Subject: driverless cart and assembly trolley

We assemble pump gear units by hand, and much of our fitters' day goes on moving half-built units between benches. We want a self-driving cart robot that docks under an assembly trolley, takes it to the next station and leaves it there as a workbench. Any robot must serve any trolley, and couple without help. We need 50 sets a year, each of one robot and one trolley.

The trolley carries one unit of up to 30 kg, cradle included, with its centre of mass up to 100 mm from the turning axis, and 25 kg of tools and parts on trays. One fitter turns the unit without power, with no more than 30 N of hand force, and locks it every 45 degrees. It must never swing by itself. The turning axis lies 0.8 to 1.0 m above the floor. Our cradle hangs through an opening of 154 by 387 mm and is held by three M10 bolts; our drawing gives their places.

The loaded train drives at 1 m/s or more on painted concrete with 3% ramps, 3 mm floor joints and some oil drips. It turns round within a 1.5 m circle, stands no higher than 1.2 m, and weighs at most 300 kg loaded, for our goods lift. It should work four hours between charges.

People walk on every side, so it has to suit ISO 3691-4 for driverless trucks. If a robot dies under a trolley, a fitter must be able to free the trolley with hand tools.

This is a mid-priced product: cost matters, but downtime costs us more. A sheet-metal and machining shop will build it. There is no money for moulds or press tools at this volume, and two fitters do all the assembly.

The designer's answer:

**What the train asks of the wheels**

I budget 162 kg for robot, trolley, fixture and hand tools. With 55 kg of load that makes 217 kg. The pieces may come out heavier, so I size the drive for 74 kg of robot and 168 kg of loaded trolley, 242 kg in all.

With 2% rolling resistance, 0.4 m/s² on the level needs 242 × (0.4 + 0.196) ≈ 144 N. A safety stop of 0.6 m/s² down a 3% ramp needs 242 × (0.6 + 0.294 − 0.196) ≈ 169 N. The floor joint is worse. A castor of 50 mm radius climbing 3 mm needs √(50² − 47²)/47 = 0.36 of its load. I estimate 780 N on the trolley's near pair, so the joint asks about 284 N. Rolling resistance on the rest of the train brings that to 316 N.

**Pull it or carry it**

Lifting the whole trolley would give plenty of grip. But the work hangs some 380 mm behind the drive axle, and the robot's castors stand only 206 mm from it, so a lifted trolley would stand on a base less than half as long as its own castors give. I leave the trolley on its own four swivel castors and tow it.

Plain towing fails too. The bare robot has 484 N on its drive wheels, which at a friction of 0.44 grips to 213 N, less than the joint needs, and on oil, at 0.3, to 145 N, less than the stop needs. So the coupling takes part of the trolley's weight. Two sprung pins press up with 8.9 N/mm × 27 mm = 240 N each. The reaction goes down through the lift actuator's foot into two traction springs, which then put 150 N on each wheel carrier, instead of the 15 N of the idle lift. The wheels then carry 754 N and grip to 332 N.

Two pins 270 mm apart also fix the trolley's heading, which one hook would not. They are 20 mm, hardened 42CrMo4, and enter one round and one slotted socket. The sockets' 34 mm mouths take a pin that is 11 mm off. At 1000 N of towing load, at most 40 mm above the bronze guide, a pin sees 40 N m, or about 51 MPa. Rigid pins would stall the actuator on a miss; these yield by up to 28 mm. Two missed pins load the 1000 N screw actuator with about 940 N. That leaves 6% for the springs' tolerance and the bushes' friction, which must be worked out. The crossbar and the actuator's foot slide on two 12 mm rods, so one missed pin puts no side load on the actuator.

**Drive wheels that keep their load**

Two driven wheels in the middle and four castors let the train turn about the robot's own axle. Steered wheels would need more motors for the same circle. Wheels fixed to the frame would lose load over a hollow, so each sits on a carrier with ±10 mm of travel. A swing arm is simpler, but its wheel load changes with drive torque. I use upright slides on two 12 mm rods instead.

At a joint each wheel needs half of 316 N at 75 mm, or 11.9 N m. A 200 W servo gives 0.64 N m × 20 × 0.9 = 11.5 N m steadily and twice that at peak. So the pair pulls 307 N without a break, and has enough torque for the moment of a joint. At 3000 rpm the 150 mm wheels run at 150 rpm, 1.18 m/s. The 20:1 is a bought 10:1 planetary and a 2:1 spur pair. With brake and encoder, gearbox and motor are 202 mm long, and only 216 mm lie between the two carriers, so they cannot stand end to end. The spur pair offsets each by 63 mm. They pass side by side, with the actuator between them, and both modules are identical.

The wheel's load acts 59 mm outside the rods: 377 N × 0.059 m = 22 N m. With the drive force, I estimate under half of each linear bearing's 1000 N. The carrier doubles as gear case and is milled from 6061 plate, with the gear seats cut in one set-up. A casting would need a pattern.

**Turning 30 kg by hand**

The work gives 294 N × 0.1 m = 29.4 N m, and its plate and hanger about 8 N m more. I rate the spindle at 42 N m. A bare indexing pin would leave that torque in the fitter's hands whenever it is pulled. A self-locking 60:1 worm gearbox holds the work at any angle. At an efficiency of 0.42, an 80 mm crank needs 42/(60 × 0.42)/0.08 = 21 N.

A sprung plunger drops into one of eight slots and locks the station. A strong arm could overload it, so the crank drives through a friction clutch that slips at 4 N m at most. That is 100 N m on the spindle, half the gearbox's rating.

The spindle runs in two 32008 tapered roller bearings about 200 mm apart. The overhung work and plate put about 0.9 kN on the near one. The work plate is 15 mm steel, with the cradle's opening and three 11 mm holes.

**Frames a small shop can weld**

The trolley is a 15 mm base plate cut as a U, with 100 × 50 × 3 tube above it. Tube that size weighs about 6.6 kg/m, solid bar 39.3 kg/m. Over some 1.65 m, solid bar would add about 54 kg and use up nearly all the goods lift's margin. The opening is 496 mm for a 450 mm robot, 23 mm a side. The upper frame stands in the lower one on two steel legs, each clamped by two M8 bolts, so either half can be coated and handled alone. The column sets the spindle 884 mm above the floor.

The robot's frame is 4 mm laser-cut steel, bent and welded in a jig; the guide rods' holes are reamed after welding, because they set the wheels parallel. Covers are aluminium sheet. Corner posts and wheel housings have shapes that sheet can't give, and moulds are out, so they are sintered in PA12.

**Seeing people, and wiring it**

A scanner at each end looks out of a slot above the trolley's base. Two more hang in the flanks and look out under that base. A safety controller picks their fields, and keeps the trolley's large field until the lift is down, both pins are clear and no trolley is seen. A scanner's trip ramps the wheels down, at 0.8 m/s² as drawn and 0.6 m/s² for release, and closes the brakes; a stop button also drops two contactors in series.

The battery is 25.6 V, 40 Ah, 1024 Wh. Its power leads run along the right wall, and most signals along the left. Motor and encoder leads arch free for about 100 mm, because the carriers move. The board's plugs differ by series or pin count, so only the two light leads can be swapped.

**Building and servicing it**

Weld and coat the frame, then fit castors, counterweight and guide rods. Drive modules are built on the bench and lowered over their rods; then come drivers and electronics tray. The coupling goes in as one unit, followed by battery, end scanners and covers. The fixture is hoisted onto the trolley by its eye, without the work plate, which would tip it. A wheel comes off sideways through an arch in the side plate. A motor does not: its whole module must come out, after deck, tray and coupling. Downtime costs you more than parts, so this stays open until you say how long a motor change may take, or whether a spare module will do.

**Check against the brief**

- Work of 30 kg at 100 mm: met, about 38 N m of 42. Trays: met, rated at 100, 100 and 50 N for 245 N; even 100 N on the tip of one low fork gives 28 N m/250 mm³ = 112 MPa, of S355's 355.
- Hand force: met in motion, 21 N of 30; to start, the worm needs an efficiency of 42/(60 × 0.08 × 30) = 0.29, which its maker must confirm. The price is 7.5 crank turns for each 45 degrees.
- Locking every 45 degrees, no swinging: met by plunger and worm.
- Axis height: met, 884 mm. Cradle: opening met, 154 by 387 mm; the bolts' places must be checked against your drawing.
- Speed: met, 1.18 m/s.
- Ramps, dry: met; a start at 0.2 m/s² asks 242 × (0.2 + 0.294 + 0.196) = 167 N, and at the foot, where the wheels droop, they grip to 283 N. Joints, dry: to be tested, because they ask 316 N of the wheels' 332 N of grip. Missed for a start against a joint on a ramp, which asks 316 + 71 = 387 N, and for one at a ramp's foot. There, and at oily joints, the computer must back the train off by 0.3 m and take the joint at 0.3 m/s, which at 0.2 m/s² it reaches in 0.3²/(2 × 0.2) = 0.23 m. That brings ½ × 242 × 0.3² = 10.9 J, and lifting 780 N by 3 mm takes 2.3 J. It needs clear floor behind the train, and is to be tested.
- Coupling without help, any robot with any trolley: to be tested. The sockets forgive 11 mm, and docking must come within that.
- No moulds or press tools: met; the light bands are bent over a simple form. Assembly of 50 sets a year by two fitters, about one a week: to be tested.
- Oil: missed in part. At a friction of 0.3 the wheels grip to 226 N, too little for a 3 mm joint. At the foot of a ramp it is about 193 N, too little for a stop of 0.8 m/s², which asks 242 × (0.8 + 0.294 − 0.196) = 217 N. So the safety stop must come down to 0.6 m/s², which asks 169 N; from 1.18 m/s the train then brakes over 1.16 m instead of 0.87 m, and the scanners' fields must be set for the longer way. This stop and the run-up at joints are settings of the safety controller, the drivers and the computer. They aren't in the model yet, and no robot may be released without them.
- Turning circle: met, 1.33 m over the swinging far castors.
- Height: met, 1072 mm at the lifting eye. Your unit's reach above its axis must be confirmed: 316 mm are free.
- Loaded mass: met at either figure, 217 or 242 kg; to be weighed.
- Four hours: to be tested. At an average of 160 W it lasts about six; at the full 545 W, under two.
- ISO 3691-4: to be assessed and tested. Pitching in a braked stop is the close point: I estimate 36 N m against 41 N m for the bare robot.
- Freeing a dead robot: met. Two M12 bolts, screwed down from above, push the pins out. The wheel brakes still need battery power to open, so a flat robot has to be skidded away. That must change: an outside 24 V feed to the release switch is still missing from the model.
- Price: not costed; the parts list must be priced before release.

design.py (build123d, millimetres) builds the pieces and their assembly, and ends with product, the parts list, where each made piece names the folder of its shop programs. Its other words: bodies: what moves as one, the first standing still; joins: how the copies of a body hold; joints: a tree, each at 0 in the pose drawn; stops: copies that meet at the end of a range; loops: pins that close a linkage; couples: gears, screws, belts and cables; rolls: how it runs on the floor; springs: their two ends; cables: drawn only; order: each copy with the way it comes from, and how far; show: about six seconds of the product at work; along: threaded on before the wire is fixed; carries: the load of its use; yearly: how many are made in a year; spec: the ratings, loads, sizes and flows of such a product; drives: what moves each axis; tools: tool points with their payload; tolerances: datums, sizes and fits that matter, by piece. Part 1 of 5:

FILE: design.py
"""Cart robot, docked under its assembly trolley. x right, y toward the robot's front, z up; origin on the floor under the drive axle."""

import math
from functools import cache, partial

from build123d import *


# ---------------------------------------------------------------- Sizes: robot body
HALF_W, HALF_L, CORNER_R = 225, 324, 30
DECK_Z, DECK_T, SKIN_T, FRAME_T, SEAM = 304, 6, 2, 4, 0.5
FRAME_X = HALF_W - SKIN_T - FRAME_T  # inner face of the side plates
FLOOR_Z, SHELF_Z, WELL_Y, SHELF_Y, FRAME_Y = 28, 105, 140, 250, 229
FLOOR_TOP = FLOOR_Z + FRAME_T
TAB_X, TAB_Y = 198, (85, 225)  # tabs under the deck
NOSE_Z, NOSE_Y, BAND_H, BAND_T, BAND_Y, BAND_R = 194, 333, 33, 10, 332, 35
BAND_TOP, BAND_END, BAND_THREAD = NOSE_Z + BAND_H, 232, 11
SKIRT_Y, SKIRT_TOP, SKIRT_END = 272, 145, 200
PANEL_Y, PANEL_SCREW_X, PANEL_SCREW_Z = HALF_L - SKIN_T, 186, (245, 288)
POST_X, POST_Y = HALF_W - CORNER_R, HALF_L - CORNER_R
BUTTON_Z, BUTTON_X, STOP_HOLE, BUTTON_HOLE = 280, 45, 22.3, 12.2
ISOLATOR_X, ISOLATOR_Z, SOUNDER_X, CHARGE_X, CHARGE_Z = 107, 266, -55, 62, 70
DECK_SCREWS = [(sx * 207, sy * y) for sx in (1, -1) for sy in (1, -1) for y in (105, 205)]
POST_SCREWS = [(sx * POST_X, sy * POST_Y) for sx in (1, -1) for sy in (1, -1)]
COVER_SCREWS = [(s * y, z) for s in (1, -1) for y, z in ((180, 55), (214, 210), (110, 281))]
COVER_POST_SCREWS = [(s * (POST_Y - POST_X + PANEL_SCREW_X), z) for s in (1, -1) for z in PANEL_SCREW_Z]
SKIRT_SCREWS = [(214, 55), (214, 125)]
BAND_SCREWS = [(x, BAND_Y - BAND_T / 2) for x in (-160, -55, 55, 160)]
BAND_DOTS, BAND_DOT = [(x, BAND_TOP - 6) for x in (-184, 184)], (3, 4)
SCANNER_Y, SCANNER_EAR, SCANNER_PLUGS, HOOD_D = 272, 48, (-19, 19), 60
CASTOR_X, CASTOR_Y, CASTOR_D, CASTOR_TRAIL = 152, 206, 75, 20
WEIGHT_X, WEIGHT_Y, WEIGHT_H = 88, (-255, -155), 50
WEIGHT_SCREWS = [(x, sum(WEIGHT_Y) / 2) for x in (-60, 60)]
FLANK_W, FLANK_BODY, FLANK_H, FLANK_HOOD_D, FLANK_PLUG = 60, 52, 86, 52, (13, -28)  # side scanners
FLANK_AT, FLANK_Z, FLANK_LEDGE_X, FLANK_HOLES = (HALF_W - FLANK_W / 2, 114), 158, 172, [(-14, -22), (-14, 22)]  # hung head down, flush with the cover
FLANK_Y, FLANK_HOOD_X = (FLANK_AT[1] - FLANK_W / 2, FLANK_AT[1] + FLANK_W / 2), HALF_W - FLANK_HOOD_D / 2
WINDOW_ALONG, WINDOW_Z, FLANK_VIEW = (8, 148), (66, 108), 76  # the whole hood looks out: 76 degrees past the wheel, and 52 the other way
VENT_Y, VENT_Z, PANE_Z = 149, 230, (198, 262)

# ---------------------------------------------------------------- Sizes: drive module (z runs outward along the axle)
WHEEL_D, WHEEL_W, TRACK, MODULE_X = 150, 40, 370, 108
AXLE_Z = WHEEL_D / 2
GEAR_M, GEAR_TEETH, PINION_TEETH, BACKLASH, PLANETARY = 1.5, 56, 28, 0.1, 10
MOTOR_AT = -GEAR_M * (GEAR_TEETH + PINION_TEETH) / 2
SLIDE_AT, SLIDE_D, SLIDE_THREAD, SLIDE_END, TRAVEL = (-122, 75), 12, 8, 12, 10  # the two upright guide rods
CASE_R, CHAMBER_R, CARRIER_T, CARRIER_WALL, CARRIER_Y, CARRIER_END = 54, 45.5, 36, 16, (-20, 55), 15
COVER_T, COVER_BOSS, GEAR_Z, GEAR_W, HUB_Z = 8, 20, 18, 16, 5
SHAFT_D, BEARING_D, BEARING_W, SEAL_D, SEAL_W, SLEEVE_D = 20, 42, 12, 35, 7, 25
BEARING_SEAT, END_FLOAT = BEARING_D + 0.01, 0.3  # H7: the outer rings slide in
WHEEL_Z = TRACK / 2 - WHEEL_W / 2 - MODULE_X
SHAFT_END = WHEEL_Z + WHEEL_W - 1
WHEEL_KEYS, PINION_KEY = [(GEAR_Z, GEAR_W), (WHEEL_Z + 3, 32)], (HUB_Z + 1, 25)  # start, length
MOTOR_SQUARE, MOTOR_PILOT, MOTOR_PCD, MOTOR_SHAFT = 60, 50, 70, 14  # 60 mm servo flange
REDUCER_L, MOTOR_L, BRAKE_L, ENCODER_L, MOTOR_PLUG = 78, 70, 32, 22, 42
CLAMP_AT = (11, 15 - REDUCER_L)  # screw of the reducer's clamping hub
FLANGE_HOLES = [(sx * MOTOR_PCD / 8**0.5, sy * MOTOR_PCD / 8**0.5) for sx in (1, -1) for sy in (1, -1)]
WALL_R = (CASE_R + CHAMBER_R) / 2
CASE_SCREWS = [(WALL_R * math.cos(math.radians(a)), WALL_R * math.sin(math.radians(a))) for a in (35, -35, 100, -100)] + [(-76, 35.5), (-76, -35.5)]
CASE_DOWELS = [(WALL_R, 0), (MOTOR_AT - 35.5, 0)]
JACK_HOLES = [(WALL_R * math.cos(math.radians(a)), WALL_R * math.sin(math.radians(a))) for a in (80, -80)]  # two M4 screws push the cover off
PINION_HUB, PINION_HUB_L, KEYWAY_PLAY = 32, GEAR_Z - 1 - HUB_Z, 0.04
WHEEL_KEYWAY, PINION_KEYWAY = (6, SHAFT_D / 2 + 2.8), (5, MOTOR_SHAFT / 2 + 2.3)  # DIN 6885: width, floor from the axis
CLIP_GROOVES, PIN_END, PIN_SLACK = {6: (5, 0.75)}, 2.5, 0.8  # DIN 6799: diameter, width
BUSH_D, BUSH_L, BUSH_SEAT = 22, 32, 22.03  # linear bearings to ISO 10285, series 3, bonded
WHEEL_COIL, SPRING_FITTED, SPRING_FREE = (27, 2.5), 36, 54  # across, wire
CAP_FLANGE, CAP_SPIGOT, CAP_BORE_D, WASHER_T, LOCK_T, THIN_WASHER = 2, 3, 13, 3, 2.5, 1.6
SPRING_FOOT = AXLE_Z + CARRIER_Y[1] + CAP_FLANGE
SLIDE_TOP = SPRING_FOOT + SPRING_FITTED
DROOP_H, BUMP_H, STOP_BORE = AXLE_Z + CARRIER_Y[0] - TRAVEL - FLOOR_TOP, SPRING_FITTED - CAP_SPIGOT - TRAVEL, SLIDE_D - 0.5
ARCH_Y, ARCH_Z, LEDGE_X, LEDGE_Y = 100, 178, 195, (30, 66)
LEDGE_SCREWS = [(LEDGE_X + 10, s * sum(LEDGE_Y) / 2) for s in (1, -1)]
GUARD_X, GUARD_Y, GUARD_TOP, GUARD_R, SCRAPER_GAP = 160, 83.5, 163.5, 50, 2.5  # the wheel's housing, and the bulkhead that closes it inboard
GUARD_SCREWS, GUARD_LUG = [(TRACK / 2, y) for y in (-90, 90)], 12
BULKHEAD_FOOT, BULKHEAD_SCREWS = (108, 132), [(GUARD_X - 8, y) for y in (-120, 120)]
PERCH_W, PERCH_Y, PERCH_L, PERCH_SEAT = 45, (-32, -12), 32, 4  # on the carrier's back, under a traction spring
PERCH_SCREWS = [(x, sum(PERCH_Y) / 2) for x in (-16, 16)]

# ---------------------------------------------------------------- Sizes: coupling
PIN_X, PIN_D, PIN_TOP, PIN_L, PIN_CONE, PIN_TAIL = 135, 20, 345, 91, (4, 6), 10
LIFT, GIVE, RISE = 50, 28, 4  # the actuator's stroke; a pin yields by GIVE, and comes up by RISE when no trolley holds it down
FLOAT = 15  # the actuator's foot then comes up too, on the traction springs: the lowered lift rides on the carriers, just under its stops and clear of their whole travel
BRIDGE_W, BRIDGE_H, GUIDE_D, WIPER_H, TENON_H, BRIDGE_PLAY = 45, 35, 28, 5, 10, 0.3
BRIDGE_Z, BRIDGE_X = DECK_Z - BRIDGE_H, FRAME_X - BRIDGE_PLAY
BRIDGE_SCREWS = [(y, BRIDGE_Z + (BRIDGE_H - TENON_H) / 2) for y in (-12, 12)]
PIN_SPRING, BAR_END_H, BAR_T, BAR_RISE, BAR_H, BAR_GUIDE = 64, 8, 20, 48, 32, 54
PIN_COIL, PIN_SPRING_FREE, RETAINER_D, RETAINER_T = (38, 3.8), 91, 38, 2  # across, wire
CUP_D, CUP_BORE, CUP_H = 42, 39.5, 20
SHOULDER_Z = PIN_TOP - PIN_L
BAR_Z = SHOULDER_Z - PIN_SPRING - 2 * RETAINER_T - BAR_END_H
CLIP_AT = BAR_Z - RISE - SHOULDER_Z
LIFT_ROD_X, LIFT_ROD_D, LIFT_ROD_L, LIFT_BUSH_D, LIFT_BUSH_L = 88, 12, 270, 14, 15  # wrapped bushes to ISO 3547
LIFT_ROD_POSITION = 0.03  # zone for the rods' seats in the bridge and the bushes' seats in crossbar and foot, each pair cut from one zero
LIFT_ROD_TOE = (10, FRAME_T + 0.3)  # across, length: it stands in the pan, which shuts the rod in
LIFT_ROD_SEAT, HEADROOM = FLOOR_Z + LIFT_ROD_L - BRIDGE_Z, BRIDGE_Z - BAR_Z - BAR_RISE - BAR_H
TRACTION_COIL, TRACTION_SPRING, TRACTION_FREE = (20, 2.6), 48, 65  # across, wire
TRACTION_Z = AXLE_Z + PERCH_Y[1] - PERCH_SEAT
FOOT_H, FOOT_X, FOOT_GUIDE, FOOT_SEAT = 20, (62, 74), 44, TRACTION_Z + TRACTION_SPRING
FOOT_RISE, FOOT_STOP_D, FOOT_STOP_L = 16, 8, 120  # two dowels to ISO 2338 hang from the bridge and end the foot's float, so that the actuator can pull loaded pins out of their sockets
FOOT_STOP_X, FOOT_STOP_Z = sum(FOOT_X) / 2, FOOT_SEAT + FOOT_GUIDE + FOOT_RISE
FOOT_STOP_SEAT, FOOT_STOP_WAY = FOOT_STOP_Z + FOOT_STOP_L - BRIDGE_Z, FOOT_STOP_D + 1
FOOT_EYE_Z, ROD_EYE_Z, EYE_D, CLEVIS_D, RAM_D, ACTUATOR_H = 44, 250, 12, 6, 16, 130
SENSOR_Y, SENSOR_SCREW_X, SENSOR_L, SENSOR_GAP, BAR_SENSOR_Z, PIN_SENSOR_Z = BRIDGE_W / 2, 19, 32, 1, 198, SHOULDER_Z - CUP_H / 2
SENSORS = {  # the face of each; a pin's cup covers its whole sensor from 6 under the coupled height to 6 over it, and is clear of it on a miss (26 under) and with no trolley (15 over)
    "bar down": (-30, -BAR_T / 2 - SENSOR_GAP, BAR_SENSOR_Z),
    "left pin": (-PIN_X, -CUP_D / 2 - SENSOR_GAP, PIN_SENSOR_Z),
    "right pin": (PIN_X, -CUP_D / 2 - SENSOR_GAP, PIN_SENSOR_Z),
}
SENSOR_SCREWS = [x + dx for x, *_ in SENSORS.values() for dx in (-SENSOR_SCREW_X, SENSOR_SCREW_X)]
PROBE_AT, PROBE_L = (182, 0, DECK_Z + DECK_T - 2), 55  # the trolley sensor looks up at the cross member

# ---------------------------------------------------------------- Sizes: electrics
BATTERY_X, BATTERY_Y, BATTERY_H, STRAP_W = 104, (101, 221), 180, 30
PAD_T, PAD_FITTED = 10, 7
STRAP_Y = sum(BATTERY_Y) / 2
STRAP_SCREWS = [(s * 124, STRAP_Y + y) for s in (1, -1) for y in (-7, 7)]
DRIVER_AT, DRIVER_EAR, DRIVER_H = (149, 215), 55, 28  # upright on each side plate, behind the front vents
DRIVER_HOLES = [(e * DRIVER_EAR, e * 24) for e in (1, -1)]
DRIVER_PLUGS = {
    "stop": (36, -29), "speed": (12, -23), "logic": (-12, -17), "plus": (-36, -11), "minus": (36, -5),
    "can in": (-12, 1), "can out": (12, 8), "release": (36, 15), "encoder": (-36, 21), "motor": (-12, 29),
}
TRAY_Z, TRAY_X, TRAY_Y = 187, 196, (-222, -28)
SPACERS = [(s * 183, y) for s in (1, -1) for y in (-156, -213)]
COMPUTER_AT, COMPUTER_EAR = (-98, -128), (35, 75)
COMPUTER_PLUGS = {"radio": 58, "front scanner": 39, "can": 20, "board": 1, "safety": -18, "supply": -37, "rear scanner": -56}
RAIL_X, RAIL_Y, RAIL_H, RAIL_SCREWS = (-47, 177), -166, 7.5, (-35, 65, 165)  # EN 60715 TS 35 x 7.5
SAFETY_TERMINALS = [
    ("left pin", "trolley", "right pin", "lift out"),
    ("left stop", "left speed", "right speed", "right stop"),
    ("front scanner", "front button", "right scanner", "lift in"),
    ("release", "left scanner", "second coil", "first coil"),
    ("computer", "supply", "sounder", "bar down"),
    ("rear button", "rear scanner", "reset"),
]
BLOCK_TERMINALS = [("plus", "minus"), ("left minus", "right minus"), ("left logic", "right logic"), ("board", "release"), ("lift", "precharge"), ("converter", "drives")]
RAIL_UNITS = {  # x, width, length, height over the rail, terminals
    "Converter": (-30, 32, 90, 60, {"computer": (0, -12), "safety": (-8, 34), "in": (0, -34)}),
    "Safety controller": (21, 68, 96, 60, {name: (16 * i - 24, 40 - 16 * j) for j, row in enumerate(SAFETY_TERMINALS) for i, name in enumerate(row)}),
    "Contactor": (73, 34, 80, 60, {"a1": (-11, 30), "a2": (0, 30), "a3": (11, 30), "b": (0, -30), "coil": (0, 0)}),
    "Precharge resistor": (135, 18, 80, 46, {"in": (0, -30), "out": (0, 30)}),
    "Distribution block": (160, 30, 84, 46, {name: (14 * i - 7, 32.5 - 13 * j) for j, row in enumerate(BLOCK_TERMINALS) for i, name in enumerate(row)}),
}
CONTACTOR_PITCH, TERMINAL_H = 35, 4
BOARD_AT, BOARD_SIZE, BOARD_T, BOARD_RISE = (85, -72), (140, 76), 1.6, 10
BOARD_HOLES = [(x, y) for x in (-65, 0, 65) for y in (-33, 33)]
BOARD_PLUGS = {"supply": (60, -16), "actuator": (60, 14), "rear light": (-50, 31), "front light": (-34, 31), "lift": (46, 30), "computer": (-63, -16), "start": (-63, 12)}
STRIP_W, STRIP_T, STRIP_GAP, STRIP_END, STRIP_Z = 10, 2, 6, BAND_END + 8, NOSE_Z + BAND_H / 2  # an LED strip follows each band from end to end
LIGHT_RAIL_T, LIGHT_RAIL_H = 1.5, 25
NOSE_UNIT_X, NOSE_UNIT_Y, NOSE_UNIT_EAR = 125, 260, 40
RELEASE_LEADS = {"supply": (8, 8), "right": (8, -8), "left": (-8, 8), "contact": (-8, -8)}

# ---------------------------------------------------------------- Sizes: trolley
BASE_X, BASE_Y, BASE_Z, BASE_T, BASE_R = 300, (-398, 522), 121, 15, 35
OPEN_X, OPEN_Y, OPEN_R, FACING_T, FACING_END = 248, -340, 15, 4, -185
BASE_TOP = BASE_Z + BASE_T
FACING_SCREWS = [(s * 276, y) for s in (1, -1) for y in (-214, -278)]
TWIN_AT = [(-215, -368), (215, -368), (-330, 482), (330, 482)]  # the far pair has brakes, and swings 20 clear of the entering robot
TWIN_HOLES = [(x, y) for x in (-20, 20) for y in (-18, 18)]
TWIN_D, TWIN_TRAIL, TWIN_BODY, TWIN_TYRE, EAR_X, EAR_Y = 100, 24, 38, 22, 364, 442
TWIN_CROWN, TWIN_ARCH = 8, (40, 53)  # the tyres' shoulders; the arched edge of the hood between them, its radius and top
PEDAL_AT, PEDAL_RISE, PEDAL_TONGUE = (-TWIN_TRAIL, 94), 12, 6
PEDAL_SWING = math.degrees(math.acos((TWIN_D / 2 - PEDAL_RISE) / (PEDAL_AT[1] - TWIN_D / 2)))
TUBE_W, TUBE_H, TUBE_WALL = 100, 50, 3
UPRIGHT_X, UPRIGHT_TOP, CROSS_Z, BEAM_Z, CAP_T = OPEN_X + TUBE_H / 2, 418, 331, 475, 3
BRACE_L = 440
GUSSET_T, PEDESTAL_SPIGOT, LEG_THREADS = 8, 20, {6: 13, 8: 18}
LEG_W, LEG_L, PLUG_H, BLOCK_SCREW_Z, LEG_SCREW_Z, LEG_HOLE, PEDESTAL_D = 30, 80, 64, 434, (368, 402), 11, 100
PEDESTAL_H, PEDESTAL_BORES = BEAM_Z - CROSS_Z - TUBE_H, [(76, 84), (40, 85)]  # across, deep
LEG_Y, LEG_SLEEVE = (TUBE_W / 2 - TUBE_WALL - LEG_L, TUBE_W / 2 - TUBE_WALL), (18, 20)  # the leg lies on the upright's far wall; across, length
PLUG_X, PLUG_Y, BEAD_W, BEAD_H = 20.5, (-45, 45), 16, 1.5  # enters the least bore of EN 10219, 92.6 x 42.9, and its weld bead
SOCKET_T, SOCKET_D, SOCKET_SPIGOT, SOCKET_PCD, SOCKET_SLOT = 12, 72, 34, 52, 4
SOCKET_MOUTH, SOCKET_CONE, RELEASE_L, RELEASE_HOLE = 34, 9.5, 80, 16  # the mouth takes a pin that is 11 off
BRACKET_T, BRACKET_X, BRACKET_Z, RIVET_HOLE = 6, 222, 316, 9
BRACKET_BOLTS = [(s * x, z) for s in (1, -1) for x in (179, 207) for z in (351, 369)]
FORK_X, FORK_W, FORK_H, FORK_END = 96, 15, 10, -336
COLUMN, COLUMN_WALL, HEAD_Z, PLATE_T, HEAD_X, HEAD_Y = 60, 4, 806, 15, 64, (-56, 134)
COLUMN_Y = COLUMN / 2 - TUBE_W / 2
HEAD_SCREWS = [(s * 48, y) for s in (1, -1) for y in (-25, 100)]
HEAD_WINDOW = (35, (60, 120))  # half width, y from and to; under the fixture's foot
STAY_T, STAY_H, STAY_SCREWS = 6, 46, (-14, 14)
ARM_W, ARM_H, ARM_WALL, ARM_L, ARM_X, YOKE_X = 40, 20, 2, 420, 150, 170
TRAY_T, TRIM_H, TRIM_WALL, MAT_T, STUD_H, STUD_D, STUD_PITCH = 2, 16, 2.5, 2.5, 1, 20, 28
TRAYS = {  # half width, y from and to, underside, rim height, notches (half width, y from and to)
    "Low": (233, (-334, -63), BRACKET_Z + FORK_H, 18, []),
    "Middle": (277, (-43, 518), BEAM_Z + TUBE_H, 25, [(32, (-53, 14))]),
    "Top": (277, (-43, 478), HEAD_Z, 32, [(72, (-53, 150)), (80, (134, 208))]),
}
LOW_MAT_BACK = 26  # the lowest mat leaves a strip of the tray bare

# ---------------------------------------------------------------- Sizes: fixture (z of its round pieces runs along y)
SPINDLE_Z, HOUSING_D, HOUSING_BORE, HOUSING_Y, HOUSING_FLAT = 884, 100, 60, (-132, 138), 48
SEAT_D, ROLLER_W, ROLLER_Y, JOURNAL_D, LIP_D, LIP_W = 68, 19, (-114, 90), 40, 55, 8  # bearings 32008
FLANGE_D, FLANGE_Y, FLANGE_PCD, SPIGOT_D, SPIGOT_SEAT, STUD_X = 92, (-148, -134), 40, 16, 6, 27.5
LOCKNUT_W, TAIL_D, TAIL_Y, TAIL_KEY = 9, 30, (122, 184), (150, 32)
TAIL_KEYWAY = (8, TAIL_D / 2 + 3.3)
GEARBOX_D, GEARBOX_GROOVE, GEARBOX_Y, GEARBOX_PAD = 205, 154, (145, 195), (27, 106)
MOUNT_D, MOUNT_T, MOUNT_PCD, NIPPLE_Y = 140, 10, 84, -118
MOUNT_FACE = HOUSING_Y[1] + MOUNT_T
MOUNT_SCREWS = [(sx * MOUNT_PCD / 8**0.5, sz * MOUNT_PCD / 8**0.5) for sx in (1, -1) for sz in (1, -1)]
GEARBOX_SCREWS = [(sx * 57, sz * 26) for sx in (1, -1) for sz in (1, -1)]
WORM_RATIO, WORM_Y, WORM_Z, WORM_D, WORM_END, WORM_BORE, WORM_KEY = 60, 174, -112, 36, 68, 14, (35, 25)
WINDER_D, WINDER_END, WINDER_X, WINDER_HUB, WINDER_T, WINDER_R, WINDER_ANGLE, GRIP_D = 15, 12, 305, 22, 16, 80, 140, 14  # the crank, 25 clear of the tray
CLUTCH_D, CLUTCH_T, LINING_T, CLUTCH_FLAT, CLUTCH_WASHER, CLUTCH_THREAD = 28, 3, 2, 4.5, 2.5, 20  # the crank's slip clutch
CLUTCH_COIL, CLUTCH_SPRING, CLUTCH_FREE = (20, 3.5), 36, 46  # across, wire
CLUTCH_HUB, CLUTCH_SINK = 36, 21  # its outer lining, plate and nut lie sunk in the crank's hub
PLUMMER_X, PLUMMER_T, PLUMMER_BOLT, PLUMMER_GRUB = ARM_X + ARM_W / 2 + FRAME_T, 6.5, 26.5, 16.5  # its bearing
INDEX_Y, STATIONS, COLLAR_D, COLLAR_Y, COLLAR_PIN_Y = 18, 8, 58, (2, 50), 38
STATION_W, STATION_FLOAT = 12.05, 2  # the stations are slots along the spindle, so that the bearings' setting can't shift them off the plunger
BOSS_D, BOSS_SEAT, BOSS_TOP, BOSS_CAP, CAP_THREAD = 32, 46, 108, 8, 12
CAP_RELIEF, CAP_BORE, SPANNER_X = (16.5, 4), 9, 10
PLUNGER_D, PLUNGER_TIP, PLUNGER_LIFT, PISTON_H, STEM_TOP = 12, 21, 10, 10, 123
DRAG_Y, DRAG_END, PAD_D, PAD_END, DRAG_SPRING = 72, 90, 12, 52, 22
DRAG_FOOT, DRAG_FLARE, DRAG_NOSE = (40, 5), 4, (8, 3)  # across, high; its blend into the boss; the taper of the end, long and deep
DRAG_COIL, PLUNGER_COIL = (11.5, 2), (15.5, 1.4)  # across, wire
LEVER_Z, LEVER_X, LEVER_END, LEVER_H, LEVER_T, TONGUE_T, HEAD_D = 162, 46, 70, 16, 14, 5, 18
LEVER_SWING = math.degrees(math.atan(PLUNGER_LIFT / LEVER_X))
CATCH_AT, CATCH_THREAD, CATCH_D, CATCH_STROKE, CATCH_EAR = (24, 156.5), (6, 0.75), 3, 3.5, 14  # holds the lever open
CRANK_AT, CRANK_ANGLE, CRANK_R, CRANK_L, KNOB_D, ROD_D = 123, 54, 20, 86, 32, 10
HEAD_PIN_D, HEAD_SLOT, ROD_SOCKET, HEAD_FLOOR, TONGUE_X, TONGUE_SLOT = 5, 6, 12, LEVER_Z - 12, (-8, 12), (-1.8, 0.6)
HEAD_TAPER = (6, 3)  # of the head's lower end: long, deep
POST_W, POST_T, POST_FOOT, POST_LEAN, LUG_X = 25, 6, 72, 6, 63
POST_HOLES = [(LEVER_X + (LEVER_Z - z) * math.tan(math.radians(POST_LEAN)), z) for z in (81, 95)]
SADDLE_X, SADDLE_Y, SADDLE_FOOT, SADDLE_TOP, SADDLE_SCREW, SPOT_Z, EYE_Y, EYE_RISE = 44, (40, 138), 37, 96, (26, 66), 38, 96, 67
HANGER_W, HANGER_T, HANGER_TOP, HANGER_R, CLEAT_H = 100, 12, 42, 60, 22
WORK_X, WORK_END, WORK_TOP, WINDOW_X, WINDOW_Y = 128, -600, -104, 77, (-577, -190)
NOTCH_X, NOTCH_Y, WORK_HOLES = -110, (-439, -366), [(-97, -210), (113, -386), (104, -445)]

UP, DOWN, RIGHT, LEFT, AHEAD, ASTERN = (0, 0, 1), (0, 0, -1), (1, 0, 0), (-1, 0, 0), (0, 1, 0), (0, -1, 0)
STAND, HANG = (Align.CENTER, Align.CENTER, Align.MIN), (Align.CENTER, Align.CENTER, Align.MAX)
CUT = Mode.SUBTRACT
PRESS, JOURNAL_PRESS = 0.02, 0.01  # interference in a housing or a dowel's hole, and on a journal
EDGE_BREAK = 0.3  # chamfer on the plates' cut edges that a hand meets; a drawing's note, not modelled
PITCH = {3: 0.5, 4: 0.7, 5: 0.8, 6: 1, 8: 1.25, 10: 1.5, 12: 1.75, 16: 2, 20: 2.5}
CLEAR = {3: 3.4, 4: 4.5, 5: 5.5, 6: 6.6, 8: 9, 10: 11, 12: 13.5}
CAP_HEAD = {3: (5.5, 2.5), 4: (7, 3), 5: (8.5, 4), 6: (10, 5), 8: (13, 6), 10: (16, 8)}  # across, key
HEXAGON = {6: (10, 4, 5.2), 8: (13, 5.3, 6.8), 10: (16, 6.4, 8.4), 12: (18, 7.5, 10.8)}  # flats, head, nut


# ---------------------------------------------------------------- Features
def facing(point, normal):
    """A place at point, with its z along normal."""
    return Plane(point, x_dir=Vector(normal).cross(Vector(UP)) if abs(Vector(normal).X) > 1e-6 else RIGHT, z_dir=normal).location


def both(size):
    return (-size, size)


def block(x, y, z, mode=Mode.ADD, r=0):
    """A box between these limits, its upright edges rounded by r."""
    with BuildSketch(Plane.XY.offset(min(z))) as plan:
        pane(x, y, r)
    extrude(plan.sketch, abs(z[1] - z[0]), UP, mode=mode)


def pane(x, y, r=0, mode=Mode.ADD):
    """A rectangle between these limits."""
    with Locations((sum(x) / 2, sum(y) / 2)):
        if r:
            RectangleRounded(abs(x[1] - x[0]), abs(y[1] - y[0]), r, mode=mode)
        else:
            Rectangle(abs(x[1] - x[0]), abs(y[1] - y[0]), mode=mode)


def bosses(points, normal, d, height):
    with Locations(*[facing(p, normal) for p in points]):
        Cylinder(d / 2, height, align=STAND)


def holes(points, normal, d, depth):
    """Holes into a face that looks along normal."""
    with Locations(*[facing(p, normal) for p in points]):
        Cylinder(d / 2, depth, align=HANG, mode=CUT)


def cones(points, normal, d, small, depth):
    with Locations(*[facing(p, normal) for p in points]):
        Cone(small / 2, d / 2, depth, align=HANG, mode=CUT)


def tapped(points, normal, m, depth):
    """Blind tapped holes: the thread, and the core drilled two pitches further."""
    holes(points, normal, m, depth)
    holes(points, normal, round(m - PITCH[m], 1), depth + 2 * PITCH[m])


def blind(points, normal, d, depth):
    """Drilled holes that end in the drill's point."""
    holes(points, normal, d, depth)
    cones([Vector(p) - Vector(normal) * depth for p in points], normal, d, 0, 0.3 * d)


def countersunk(points, normal, m, depth):
    """Holes for ISO 10642 heads."""
    holes(points, normal, CLEAR[m], depth)
    cones(points, normal, 2.24 * m, CLEAR[m], (2.24 * m - CLEAR[m]) / 2)


def lead_in(points, normal, d, size=0.5):
    cones(points, normal, d + 2 * size, d, size)


def on_z(points, z):
    return [(x, y, z) for x, y in points]


def on_x(points, x):
    return [(x, y, z) for y, z in points]


def on_y(points, y):
    return [(x, y, z) for x, z in points]


def outline(points, plane=Plane.XY, r=0):
    with BuildSketch(plane) as sketch:
        Polygon(*points, align=None)
        if r:
            fillet(sketch.vertices(), r)
    return sketch.sketch


def stepped(z, *steps, bore=0, edge=0.5):
    """Half section of a turned piece from z upward: steps of (diameter, length), with both ends chamfered."""
    start, line = z, []
    for d, length in steps:
        line += [(d / 2, z), (d / 2, z + length)]
        z += length
    if edge:
        line = [(line[0][0] - edge, start), (line[0][0], start + edge), *line[1:-1], (line[-1][0], z - edge), (line[-1][0] - edge, z)]
    return outline([(bore / 2, start), *line, (bore / 2, z)], Plane.XZ)


def strip(points, t, r, plane):
    """Section of sheet t thick that lies to the left of a line with square corners, bent at the inner radius r."""
    line = [Vector(*p) for p in points]
    ways = [(b - a).normalized() for a, b in zip(line, line[1:])]
    left = [Vector(-w.Y, w.X) * t for w in ways]
    other = [line[0] + left[0], *(p + a + b for p, a, b in zip(line[1:], left, left[1:])), line[-1] + left[-1]]
    with BuildSketch(plane) as sketch:
        Polygon(*[(p.X, p.Y) for p in line + other[::-1]], align=None)
        for k, (a, b) in enumerate(zip(ways, ways[1:]), 1):
            inner, outer = (other[k], line[k]) if a.cross(b).Z > 0 else (line[k], other[k])
            fillet(sketch.vertices().sort_by_distance(inner)[0], r)
            fillet(sketch.vertices().sort_by_distance(outer)[0], r + t)
    return sketch.sketch


def round_corners(sketch, points, r):
    fillet([sketch.vertices().sort_by_distance((*p, 0))[0] for p in points], r)


def box_section(w, h, wall, plane=Plane.XY):
    """Hollow section to EN 10219."""
    with BuildSketch(plane) as sketch:
        RectangleRounded(w, h, 2 * wall)
        RectangleRounded(w - 2 * wall, h - 2 * wall, wall, mode=CUT)
    return sketch.sketch


def hexagon(flats, z=0):
    with BuildSketch(Plane.XY.offset(z)) as sketch:
        RegularPolygon(flats / 2, 6, major_radius=False)
    return sketch.sketch


def keyway(start, length, w, floor):
    """Outline of a round-ended key that lies along z, on the plane x = floor."""
    with BuildSketch(Plane.YZ.offset(floor)) as sketch:
        with Locations((0, start + length / 2)):
            SlotOverall(length, w, rotation=90)
    return sketch.sketch


def hub_keyway(size, z):
    """DIN 6885, on +x."""
    block((0, size[1]), both((size[0] + KEYWAY_PLAY) / 2), z, CUT)


def spur(teeth, z):
    """Involute teeth, 20 degrees, with one tooth on +x."""
    pitch_r = GEAR_M * teeth / 2
    base_r, root_r, tip_r = pitch_r * math.cos(math.radians(20)), pitch_r - 1.25 * GEAR_M, pitch_r + GEAR_M
    involute = lambda r: math.tan(math.acos(min(base_r / r, 1))) - math.acos(min(base_r / r, 1))
    half = lambda r: (math.pi * GEAR_M / 2 - BACKLASH) / (2 * pitch_r) + involute(pitch_r) - involute(r)
    foot_r = pitch_r - 0.9 * GEAR_M
    at = lambda r, a: (r * math.cos(a), r * math.sin(a))
    with BuildSketch(Plane.XY.offset(z)) as sketch:
        with BuildLine():
            for k in range(teeth):
                a, step = 2 * math.pi * k / teeth, 2 * math.pi / teeth
                root = half(foot_r) + 0.2 * GEAR_M / root_r
                ThreePointArc(*(at(r, a - half(r)) for r in (foot_r, pitch_r, tip_r)))
                Line(at(tip_r, a - half(tip_r)), at(tip_r, a + half(tip_r)))
                ThreePointArc(*(at(r, a + half(r)) for r in (tip_r, pitch_r, foot_r)))
                Polyline(at(foot_r, a + half(foot_r)), at(root_r, a + root), at(root_r, a + step - root), at(foot_r, a + step - half(foot_r)))
        make_face()
    return sketch.sketch


# ---------------------------------------------------------------- Standard parts
@cache
def screw(kind, m, length):
    """Socket screws and hexagon bolts; the head bears on z = 0."""
    across, key = CAP_HEAD.get(m, (0, m / 2))
    tip = min(0.12 * m, 0.6)
    shank = [(0, -length), (m / 2 - tip, -length), (m / 2, tip - length)]
    dome_r, dome_h = {6: 5.25, 8: 7}.get(m, 0.95 * m), 0.55 * m
    head, top, key = {
        "ISO4762": ([(m / 2, 0), (across / 2, 0), (across / 2, 0.9 * m), (across / 2 - 0.1 * m, m)], m, key),
        "ISO7380": ([(m / 2, 0), (dome_r, 0), (dome_r, 0.15 * dome_h), (0.9 * dome_r, 0.4 * dome_h), (0.68 * dome_r, 0.78 * dome_h), (0.42 * dome_r, dome_h)], dome_h, 0.62 * m),
        "ISO10642": ([(m / 2, -0.62 * m), (1.12 * m, 0)], 0, 0.62 * m),
        "ISO4017": ([(m / 2, 0)], 0, 0),
        "ISO4026": ([(m / 2, 0)], 0, m / 2),
        "ROD": ([(m / 2, -tip), (m / 2 - tip, 0)], 0, 0),
    }[kind]
    with BuildPart() as part:
        revolve(outline([*shank, *head, (0, top)], Plane.XZ), Axis.Z)
        if kind == "ISO4017":
            extrude(hexagon(HEXAGON[m][0]), HEXAGON[m][1])
        if key:
            extrude(hexagon(key, top), -0.4 * m, mode=CUT)
    return part.part


@cache
def nut(m, collar=0, height=0):
    """ISO 4032; with a collar, ISO 7040."""
    flats, height = HEXAGON[m][0], height or HEXAGON[m][2]
    with BuildPart() as part:
        revolve(stepped(0, (flats * 1.16, height), bore=m, edge=flats * 0.07), Axis.Z)
        extrude(hexagon(flats), height, mode=Mode.INTERSECT)
        if collar:
            revolve(outline([(m / 2, height), (0.47 * flats, height), (0.4 * flats, height + collar), (m / 2, height + collar)], Plane.XZ), Axis.Z)
    return part.part


@cache
def ring(d, bore, height, z=0):
    """Bearing rings, buffers, inserts and standoffs."""
    with BuildPart() as part:
        revolve(stepped(z, (d, height), bore=bore, edge=0), Axis.Z)
    return part.part


def coil(d, wire, length):
    """A coil spring at its fitted length."""
    return ring(d, d - 2 * wire, length)


def rivet_nut(m, hole, length, collar):
    """Set from outside; its bulge behind the wall is left off."""
    with BuildPart() as part:
        revolve(stepped(-length, (hole, length), bore=m, edge=0), Axis.Z)
        holes([(0, 0, 0)], UP, m + 1, collar)
    return part.part


def make_grease_nipple():
    """DIN 3405 A, M6."""
    with BuildPart() as part:
        revolve(stepped(-5.5, (6, 5.5), (6.6, 4.5)), Axis.Z)
        extrude(hexagon(7), 3)
        cones([(0, 0, 4.5)], UP, 4.5, 1.5, 1.5)
    return part.part


@cache
def dowel(d, length):
    with BuildPart() as part:
        revolve(stepped(0, (d, length), edge=0.1 * d), Axis.Z)
    return part.part


@cache
def e_clip(groove, d, t):
    with BuildPart() as part:
        with BuildSketch():
            Circle(d / 2)
            Circle(groove / 2, mode=CUT)
            pane((0, d), both(0.42 * groove), mode=CUT)
        extrude(amount=t)
    return part.part


@cache
def key(w, h, length, floor):
    """DIN 6885 A, lying along z on the floor of its keyway."""
    with BuildPart() as part:
        extrude(keyway(0, length, w, floor), h)
    return part.part


@cache
def lip_seal(bore, d, w):
    """DIN 3760 A."""
    with BuildPart() as part:
        revolve(outline([(d / 2, 0), (d / 2, w), (bore / 2 + 1, w), (bore / 2, w / 2), (bore / 2, w / 4), (bore / 2 + 1.5, w / 4), (bore / 2 + 2.5, w - 2), (d / 2 - 1.5, w - 2), (d / 2 - 1.5, 0)], Plane.XZ), Axis.Z)
    return part.part


# ---------------------------------------------------------------- Robot: frame and covers (pieces of one end are drawn at +y, of one side at +x)
def handed(points):
    """Points of the right-hand module, and the same for the left one, which is turned half round."""
    return [(s * x, s * y) for s in (1, -1) for x, y in points]


SLIDES = [(MODULE_X + CARRIER_T / 2, y) for y in SLIDE_AT]
FLANK_SCREWS = [(FLANK_AT[0] + x, FLANK_AT[1] + y) for x, y in FLANK_HOLES]
LIFT_RODS = [(x, 0) for x in both(LIFT_ROD_X)]
FOOT_STOPS = [(x, 0) for x in both(FOOT_STOP_X)]
CASTORS = [(sx * CASTOR_X, sy * CASTOR_Y) for sy in (-1, 1) for sx in (-1, 1)]
DRIVER_SCREWS = [(s * DRIVER_AT[0] + u, DRIVER_AT[1] - v) for s in (1, -1) for u, v in DRIVER_HOLES]  # at both ends, so that one plate serves both sides
CHARGE_WAY = (152, 166)


def make_pan():
    """Floor between the drive wheels, rising to a castor shelf at each end."""
    under, wall = SHELF_Z - FRAME_T, WELL_Y + FRAME_T
    line = [(-SHELF_Y, under), (-wall, under), (-wall, FLOOR_Z), (wall, FLOOR_Z), (wall, under), (SHELF_Y, under)]
    with BuildPart() as part:
        extrude(strip(line, FRAME_T, FRAME_T, Plane.YZ), FRAME_X, both=True)
        wheel_way = [(104, -105), (156, -105), (156, -74), (HALF_W + 5, -74), (HALF_W + 5, 74), (156, 74), (156, 56), (104, 56)]
        for s in (1, -1):
            extrude(outline([(s * x, s * y) for x, y in wheel_way], r=5), FLOOR_TOP, UP, mode=CUT)
        holes(on_z(handed(SLIDES), FLOOR_TOP), UP, SLIDE_THREAD + 0.03, FRAME_T)  # reamed after welding: they set the wheels parallel
        holes(on_z(handed(GUARD_SCREWS), FLOOR_TOP), UP, CLEAR[4], FRAME_T)
        holes(on_z(handed(BULKHEAD_SCREWS), FLOOR_TOP), UP, 4, FRAME_T)
        holes(on_z(LIFT_RODS, FLOOR_TOP), UP, LIFT_ROD_TOE[0] + 0.5, FRAME_T)
        holes(on_z(CASTORS, SHELF_Z), UP, 12.5, FRAME_T)
        holes(on_z(STRAP_SCREWS + SPACERS, SHELF_Z), UP, 4, FRAME_T)
        holes(on_z(WEIGHT_SCREWS, SHELF_Z), UP, CLEAR[8], FRAME_T)
        holes([(*CHARGE_WAY, SHELF_Z)], UP, 16, FRAME_T)  # way for the charging leads
    return part.part


def make_counterweight():
    """Balances the battery about the drive axle."""
    top = SHELF_Z - FRAME_T
    with BuildPart() as part:
        block(both(WEIGHT_X), WEIGHT_Y, (top - WEIGHT_H, top))
        tapped(on_z(WEIGHT_SCREWS, top), UP, 8, 20)
    return part.part


def make_side_plate():
    knee, inner, face, notch = DECK_Z - 2 * FRAME_T, TAB_Y[0] - 2 * FRAME_T, FRAME_X + FRAME_T, (BRIDGE_W + BRIDGE_PLAY) / 2
    with BuildPart() as part:
        with BuildSketch(Plane.YZ.offset(FRAME_X)) as side:
            pane(both(FRAME_Y), (FLOOR_Z, knee - FRAME_T))
            pane(both(inner), (knee - FRAME_T, DECK_Z))
            pane(both(ARCH_Y), (0, ARCH_Z), 10, CUT)  # the wheel comes off through this arch
            pane((0, WINDOW_ALONG[1]), (WINDOW_Z[0], ARCH_Z), 4, CUT)  # the side scanner hangs in this bay
            pane(both(70), (PANE_Z[0], 258), 15, CUT)
            pane((-198, -120), (122, ARCH_Z), 15, CUT)
            for s in (1, -1):
                pane((s * 100, s * 198), PANE_Z, 15, CUT)
            pane(both(notch), (DECK_Z - TENON_H, DECK_Z), mode=CUT)  # seats the bridge
            chamfer([side.vertices().sort_by_distance((y, DECK_Z, 0))[0] for y in both(notch)], 2)
        extrude(amount=FRAME_T)
        for line, (y0, y1) in (([(face, knee - FRAME_T), (face, DECK_Z), (TAB_X, DECK_Z)], TAB_Y), ([(LEDGE_X, SLIDE_TOP - FRAME_T), (face, SLIDE_TOP - FRAME_T), (face, ARCH_Z)], LEDGE_Y)):
            for y in (y0, -y1):
                extrude(strip(line, FRAME_T, FRAME_T, Plane.XZ.offset(-y)), y1 - y0, AHEAD)
        extrude(strip([(FLANK_LEDGE_X, FLANK_Z), (face, FLANK_Z), (face, ARCH_Z)], FRAME_T, FRAME_T, Plane.XZ.offset(-FLANK_Y[0])), FLANK_W, AHEAD)
        holes(on_z(FLANK_SCREWS, FLANK_Z + FRAME_T), UP, CLEAR[4], FRAME_T)
        holes(on_x(COVER_SCREWS + DRIVER_SCREWS + [(s * y, z) for y, z in SKIRT_SCREWS for s in (1, -1)], face), RIGHT, 4, FRAME_T)
        holes(on_x(BRIDGE_SCREWS, face), RIGHT, CLEAR[8], FRAME_T)
        holes(on_z([p for p in DECK_SCREWS if p[0] > 0], DECK_Z), UP, 4, FRAME_T)
        holes(on_z(LEDGE_SCREWS, SLIDE_TOP), UP, 5, FRAME_T)
    return part.part


NOSE_UNIT_SCREWS = [(s * NOSE_UNIT_X + x, NOSE_UNIT_Y) for s in (1, -1) for x in both(NOSE_UNIT_EAR)]


def make_nose_plate():
    """Back wall and roof of the scanner's slot."""
    under = NOSE_Z - FRAME_T
    with BuildPart() as part:
        extrude(strip([(FRAME_Y, SHELF_Z), (FRAME_Y, under), (NOSE_Y, under)], FRAME_T, FRAME_T, Plane.YZ), FRAME_X, both=True)
        fillet(part.edges().filter_by(Axis.Z).group_by(Axis.Y)[-1], CORNER_R + 2)
        holes([(0, SCANNER_Y, NOSE_Z)], UP, HOOD_D + 1, FRAME_T)
        holes([(x, SCANNER_Y, NOSE_Z) for x in both(SCANNER_EAR)], UP, 4, FRAME_T)
        holes(on_z(BAND_SCREWS + [p for p in POST_SCREWS if p[1] > 0], NOSE_Z), UP, CLEAR[4], FRAME_T)
        holes(on_z(NOSE_UNIT_SCREWS, NOSE_Z), UP, 4, FRAME_T)
    return part.part


def make_deck():
    top = DECK_Z + DECK_T
    with BuildPart() as part:
        block(both(HALF_W), both(HALF_L), (DECK_Z, top), r=CORNER_R)
        countersunk(on_z(DECK_SCREWS + POST_SCREWS, top), UP, 4, DECK_T)
        holes([(x, 0, top) for x in both(PIN_X)], UP, PIN_D + 4, DECK_T)
        holes([(*PROBE_AT[:2], top)], UP, 15, DECK_T)
    return part.part


def make_side_cover():
    half = [(SKIRT_END - SEAM, FLOOR_Z), (SKIRT_END - SEAM, SKIRT_TOP + SEAM), (BAND_END - SEAM, SKIRT_TOP + SEAM), (BAND_END - SEAM, BAND_TOP + SEAM), (POST_Y - SEAM, BAND_TOP + SEAM), (POST_Y - SEAM, DECK_Z - SEAM)]
    with BuildPart() as part:
        with BuildSketch(Plane.YZ.offset(HALF_W - SKIN_T)):
            Polygon(*half, *[(-y, z) for y, z in reversed(half)], align=None)
            with Locations(*[(y, VENT_Z) for y in both(VENT_Y)]), GridLocations(0, 10, 1, 6):
                SlotOverall(70, 4, mode=CUT)  # vents
            pane(WINDOW_ALONG, WINDOW_Z, 4, CUT)  # the side scanner looks out here, and is wiped from here
            pane((FLANK_Y[0] - 1, FLANK_Y[1] + 1), (WINDOW_Z[0], FLANK_Z + 1), 1, CUT)
        extrude(amount=SKIN_T)
        holes(on_x(COVER_SCREWS + COVER_POST_SCREWS, HALF_W), RIGHT, CLEAR[4], SKIN_T)
        holes(on_x(BRIDGE_SCREWS, HALF_W), RIGHT, 16, SKIN_T)
    return part.part


def make_rear_skirt(charging=False):
    line = [(HALF_W, SKIRT_END), (HALF_W, SKIRT_Y), (-HALF_W, SKIRT_Y), (-HALF_W, SKIRT_END)]
    with BuildPart() as part:
        extrude(strip(line, SKIN_T, CORNER_R - SKIN_T, Plane.XY.offset(FLOOR_Z)), SKIRT_TOP - FLOOR_Z, UP)
        for s in (1, -1):
            holes(on_x(SKIRT_SCREWS, s * HALF_W), (s, 0, 0), CLEAR[4], SKIN_T)
        if charging:
            holes([(x, SKIRT_Y, CHARGE_Z) for x in both(CHARGE_X)], AHEAD, CLEAR[5], SKIN_T)
            holes([(x, SKIRT_Y, CHARGE_Z) for x in both(CHARGE_X / 2)], AHEAD, 18, SKIN_T)
    return part.part


def make_front_skirt():
    return make_rear_skirt(charging=True)


def make_sill():
    """Floor of the scanner's slot."""
    x, y = HALF_W - SKIN_T, SKIRT_Y - SKIN_T
    with BuildPart() as part:
        with BuildSketch(Plane.XY.offset(SKIRT_TOP - SKIN_T)) as plan:
            pane(both(x), (FRAME_Y + SEAM, y))
            round_corners(plan, [(x, y), (-x, y)], CORNER_R - SKIN_T)
        extrude(amount=SKIN_T)
    return part.part


def round_the_nose(inset, end, t, z):
    """Section of a strip t thick that lies so far inside the light band's outer face, and returns to y = end."""
    x, y = HALF_W - 1 - inset, BAND_Y - inset
    return strip([(x, end), (x, y), (-x, y), (-x, end)], t, BAND_R - inset - t, Plane.XY.offset(z))


def make_light_band():
    with BuildPart() as part:
        extrude(round_the_nose(0, BAND_END, BAND_T, NOSE_Z), BAND_H, UP)
        tapped(on_z(BAND_SCREWS, NOSE_Z), DOWN, 4, BAND_THREAD)
        blind(on_y(BAND_DOTS, BAND_Y), AHEAD, *BAND_DOT)
    return part.part


STRIP_INSET = BAND_T + STRIP_GAP
LIGHT_RAIL_INSET = STRIP_INSET + STRIP_T

def make_light_rail():
    """Carries the LED strip, and takes its heat into the frame.."""
    with BuildPart() as part:
        extrude(round_the_nose(LIGHT_RAIL_INSET, STRIP_END, LIGHT_RAIL_T, NOSE_Z), LIGHT_RAIL_H, UP)
    return part.part


def make_light_strip():
    with BuildPart() as part:
        extrude(round_the_nose(STRIP_INSET, STRIP_END, STRIP_T, STRIP_Z - STRIP_W / 2), STRIP_W, UP)
    return part.part


POST_INSET = POST_X - PANEL_SCREW_X


def make_corner_post():
    """Rounded corner of the body, about the middle of its arc, with a seat for the panel and one for the side cover."""
    seat = CORNER_R - SKIN_T
    with BuildPart() as part:
        with BuildSketch(Plane.XY.offset(BAND_TOP)):
            Circle(CORNER_R)
            pane((0, CORNER_R), (0, CORNER_R), mode=Mode.INTERSECT)
            pane((-17, 0), (seat - 11, seat))
            pane((seat - 11, seat), (-17, 0))
            Polygon((-9, seat - 11), (-9, -4), (-4, -9), (seat - 11, -9), (seat - 11, 0), (0, 0), (0, seat - 11), align=None)
        extrude(amount=DECK_Z - BAND_TOP)
        bosses([(0, 0, NOSE_Z)], UP, 14, BAND_H)
        holes([(0, 0, DECK_Z)], UP, 5, 12)
        holes([(0, 0, NOSE_Z)], DOWN, 5, 12)
        holes([(-POST_INSET, seat, z) for z in PANEL_SCREW_Z], AHEAD, 5, 9)
        holes([(seat, -POST_INSET, z) for z in PANEL_SCREW_Z], RIGHT, 5, 9)
    return part.part


PANEL_SCREWS = [(x, z) for x in both(PANEL_SCREW_X) for z in PANEL_SCREW_Z]


def end_panel(fittings, d):
    face = PANEL_Y + SKIN_T
    with BuildPart() as part:
        with BuildSketch(Plane.XZ.offset(-face)):
            pane(both(POST_X - SEAM), (BAND_TOP + SEAM, DECK_Z - SEAM), 2)
        extrude(amount=SKIN_T)
        holes(on_y(PANEL_SCREWS, face), AHEAD, CLEAR[4], SKIN_T)
        holes([(0, face, BUTTON_Z)], AHEAD, STOP_HOLE, SKIN_T)  # IEC 60947-5-1, 22 mm
        holes(on_y(fittings, face), AHEAD, d, SKIN_T)
    return part.part


def make_rear_panel():
    return end_panel([(x, BUTTON_Z) for x in both(BUTTON_X)], BUTTON_HOLE)


def make_front_panel():
    return end_panel([(x, ISOLATOR_Z) for x in both(ISOLATOR_X)] + [(SOUNDER_X, BUTTON_Z)], STOP_HOLE)


def guard_outline(x, inset=0):
    """The arch over a drive wheel."""
    y, top = GUARD_Y - inset, GUARD_TOP - inset
    with BuildSketch(Plane.YZ.offset(x)) as side:
        pane(both(y), (FLOOR_TOP, top))
        round_corners(side, [(y, top), (-y, top)], GUARD_R - inset)
    return side.sketch


def sight_outline(grow):
    """What the wheel's housing leaves free for the side scanner's view, and grow more."""
    view = math.radians(FLANK_VIEW)
    x = FLANK_HOOD_X - grow / math.sin(view)
    corners = [(x, FLANK_AT[1]), (HALF_W, FLANK_AT[1] - (HALF_W - x) * math.tan(view)), (HALF_W, FLANK_AT[1])]
    return outline(corners, Plane.XY.offset(WINDOW_Z[0] - grow))


def make_wheel_housing():
    """Goes over the wheel from outside, and is open to the floor only. A lip at each end scrapes the tyre.."""
    inner, outer, window = GUARD_X + SKIN_T, HALF_W - SKIN_T - SEAM, WINDOW_Z[1] - WINDOW_Z[0]
    with BuildPart() as part:
        extrude(guard_outline(inner), outer - inner, RIGHT)
        bosses(on_z(GUARD_SCREWS, FLOOR_TOP), UP, GUARD_LUG + 4, GUARD_LUG)
        extrude(sight_outline(0), window, UP, mode=CUT)
        with BuildPart(mode=CUT):
            extrude(guard_outline(inner, SKIN_T), outer - SKIN_T - inner, RIGHT)
            extrude(sight_outline(SKIN_T), window + 2 * SKIN_T, UP, mode=CUT)
        wall, lip = GUARD_Y - SKIN_T, WHEEL_D / 2 + SCRAPER_GAP
        for s in (1, -1):
            extrude(outline([(s * wall, AXLE_Z - 1), (s * lip, AXLE_Z - 1), (s * lip, AXLE_Z + 1), (s * wall, AXLE_Z + 8)], Plane.YZ.offset(inner)), (TRACK + WHEEL_W) / 2 - inner, RIGHT)
        holes(on_z(GUARD_SCREWS, FLOOR_TOP), DOWN, 5, 10)
    return part.part


def make_bulkhead():
    """Walls the wheel and the side scanner's bay off from the rods and the electrics.."""
    face, knee, slot = GUARD_X + SKIN_T, FLOOR_TOP + 3 * SKIN_T, BEARING_D + 15
    with BuildPart() as part:
        extrude(guard_outline(GUARD_X), SKIN_T, RIGHT)
        with BuildSketch(Plane.YZ.offset(GUARD_X)):
            pane((0, WELL_Y - SEAM), (knee, SHELF_Z))
            pane((-BULKHEAD_FOOT[1], 0), (knee, knee + 24))
        extrude(amount=SKIN_T)
        with BuildSketch(Plane.YZ.offset(GUARD_X)), Locations((0, (AXLE_Z + TRAVEL) / 2)):
            SlotCenterToCenter(AXLE_Z + TRAVEL, slot, rotation=90)  # the gear cover's boss rises and falls in it
        extrude(amount=SKIN_T, mode=CUT)
        for y in (BULKHEAD_FOOT[0], -BULKHEAD_FOOT[1]):
            extrude(strip([(GUARD_X - 14, FLOOR_TOP), (face, FLOOR_TOP), (face, knee)], SKIN_T, SKIN_T, Plane.XZ.offset(-y)), BULKHEAD_FOOT[1] - BULKHEAD_FOOT[0], AHEAD)
        holes(on_z(BULKHEAD_SCREWS, FLOOR_TOP + SKIN_T), UP, CLEAR[4], SKIN_T)
    return part.part


# ---------------------------------------------------------------- Robot: castors, about the swivel axis with the floor at z = 0
def make_castor_stem():
    top = SHELF_Z - FRAME_T
    with BuildPart() as part:
        revolve(stepped(top - 22, (30, 3), (16, 9), (44, 10), (12, 22)), Axis.Z)
    return part.part


def make_castor_fork():
    top, r = SHELF_Z - FRAME_T - 10.05, CASTOR_D / 2
    with BuildPart() as part:
        revolve(stepped(top - 8.9, (46, 8.9), bore=16.1), Axis.Z)
        for x in (14, -17):
            with BuildSketch(Plane.YZ.offset(x)):
                Polygon((14, top - 4), (-14, top - 4), (-CASTOR_TRAIL - 9.5, r + 3), (-CASTOR_TRAIL + 9, r - 4), align=None)
                with Locations((-CASTOR_TRAIL, r)):
                    Circle(10)
            extrude(amount=3, dir=RIGHT)
        bosses([(-19, -CASTOR_TRAIL, r)], RIGHT, 10, 38)
    return part.part


def make_castor_wheel():
    with BuildPart() as part:
        revolve(stepped(-13.9, (20, 1.4), (CASTOR_D, 25), (20, 1.4), bore=10.1, edge=0), Axis.Z)
        fillet(part.edges().filter_by(GeomType.CIRCLE).group_by(SortBy.RADIUS)[-1], 5)
    return part.part


# ---------------------------------------------------------------- Robot: drive module, about the wheel's axis
def case_outline(z, guides=False):
    """The gear case round both wheels; with guides, the beam that runs on the two rods too."""
    with BuildSketch(Plane.XY.offset(z)) as plan:
        Circle(CASE_R)
        pane((MOTOR_AT - 40, 0), both(40), 12)
        if guides:
            pane((SLIDE_AT[0] - CARRIER_END, SLIDE_AT[1] + CARRIER_END), CARRIER_Y, 2)
            round_corners(plan, [(MOTOR_AT - 40, CARRIER_Y[0])], 6.5)
        fillet([v for v in plan.vertices() if abs(math.hypot(v.X, v.Y) - CASE_R) < 0.01 and abs(v.Y) > 1], 8.5)
    return plan.sketch


def chamber_outline(z):
    with BuildSketch(Plane.XY.offset(z)) as plan:
        Circle(CHAMBER_R)
        pane((MOTOR_AT - 31, 0), both(31), 7)
    return plan.sketch


REDUCER_SCREWS = [(MOTOR_AT + x, y) for x, y in FLANGE_HOLES]


def make_wheel_carrier():
    """Gear case and slide in one."""
    guides = [(x, CARRIER_Y[1], CARRIER_T / 2) for x in SLIDE_AT]
    with BuildPart() as part:
        extrude(case_outline(0, guides=True), CARRIER_T)
        extrude(chamber_outline(CARRIER_WALL), CARRIER_T, mode=CUT)
        holes([(0, 0, CARRIER_WALL)], UP, BEARING_SEAT, BEARING_W)  # 6004
        holes([(0, 0, CARRIER_WALL)], UP, BEARING_D - 8, BEARING_W + 1.5)
        holes([(MOTOR_AT, 0, CARRIER_WALL)], UP, MOTOR_PILOT + 0.04, CARRIER_WALL)
        holes(on_z(REDUCER_SCREWS, CARRIER_WALL), UP, CLEAR[5], CARRIER_WALL)
        holes(on_z(REDUCER_SCREWS, CARRIER_WALL), UP, 10, 6)
        holes(guides, AHEAD, BUSH_SEAT, CARRIER_Y[1] - CARRIER_Y[0])
        tapped(on_z(CASE_SCREWS, CARRIER_T), UP, 4, 10)
        tapped(on_z(PERCH_SCREWS, 0), DOWN, 5, 10)
        holes(on_z(CASE_DOWELS, CARRIER_T), UP, 4 - PRESS, 8)
        holes(on_z(CASE_DOWELS, CARRIER_T), UP, 3.8, 10)
        lead_in([(0, 0, CARRIER_WALL)], UP, BEARING_SEAT)
        lead_in(guides, AHEAD, BUSH_SEAT)
        lead_in([(MOTOR_AT, 0, 0)], DOWN, MOTOR_PILOT + 0.04)
    return part.part


PERCH_AT = (0, PERCH_Y[1], LIFT_ROD_X - MODULE_X)


def make_spring_perch():
    """Hands a traction spring's force to the carrier; the lift rod passes through it freely."""
    with BuildPart() as part:
        block(both(PERCH_W / 2), PERCH_Y, (-PERCH_L, 0))
        holes([PERCH_AT], AHEAD, LIFT_ROD_D + 2, PERCH_Y[1] - PERCH_Y[0])
        holes([PERCH_AT], AHEAD, TRACTION_COIL[0] + 1, PERCH_SEAT)
        lead_in([PERCH_AT], AHEAD, TRACTION_COIL[0] + 1)
        holes(on_z(PERCH_SCREWS, 0), UP, CLEAR[5], PERCH_L)
    return part.part


def make_gear_cover():
    with BuildPart() as part:
        extrude(case_outline(0), COVER_T)
        bosses([(0, 0, 0)], UP, BEARING_D + 12, COVER_BOSS)
        holes([(0, 0, 0)], DOWN, BEARING_SEAT, BEARING_W + END_FLOAT)  # 6004
        holes([(0, 0, 0)], DOWN, SEAL_D - 2, COVER_BOSS)
        holes([(0, 0, COVER_BOSS)], UP, SEAL_D, SEAL_W)  # DIN 3760, 25 x 35 x 7
        holes(on_z(CASE_SCREWS, COVER_T), UP, CLEAR[4], COVER_T)
        holes(on_z(CASE_DOWELS, COVER_T), UP, 4.03, COVER_T)
        holes(on_z(JACK_HOLES, COVER_T), UP, 4, COVER_T)
        lead_in([(0, 0, 0)], DOWN, BEARING_SEAT)
        lead_in([(0, 0, COVER_BOSS)], UP, SEAL_D)
    return part.part


def make_wheel_shaft():
    with BuildPart() as part:
        revolve(stepped(CARRIER_WALL - BEARING_W, (SHAFT_D + JOURNAL_PRESS, BEARING_W), (SLEEVE_D, GEAR_Z - CARRIER_WALL), (SHAFT_D + JOURNAL_PRESS, CARRIER_T + BEARING_W - GEAR_Z), (SHAFT_D - 0.04, SHAFT_END - CARRIER_T - BEARING_W)), Axis.Z)
        for start, length in WHEEL_KEYS:
            extrude(keyway(start, length, 6, SHAFT_D / 2 - 3.5), 6, mode=CUT)  # DIN 6885, 6 x 6
        tapped([(0, 0, SHAFT_END)], UP, 8, 18)
    return part.part
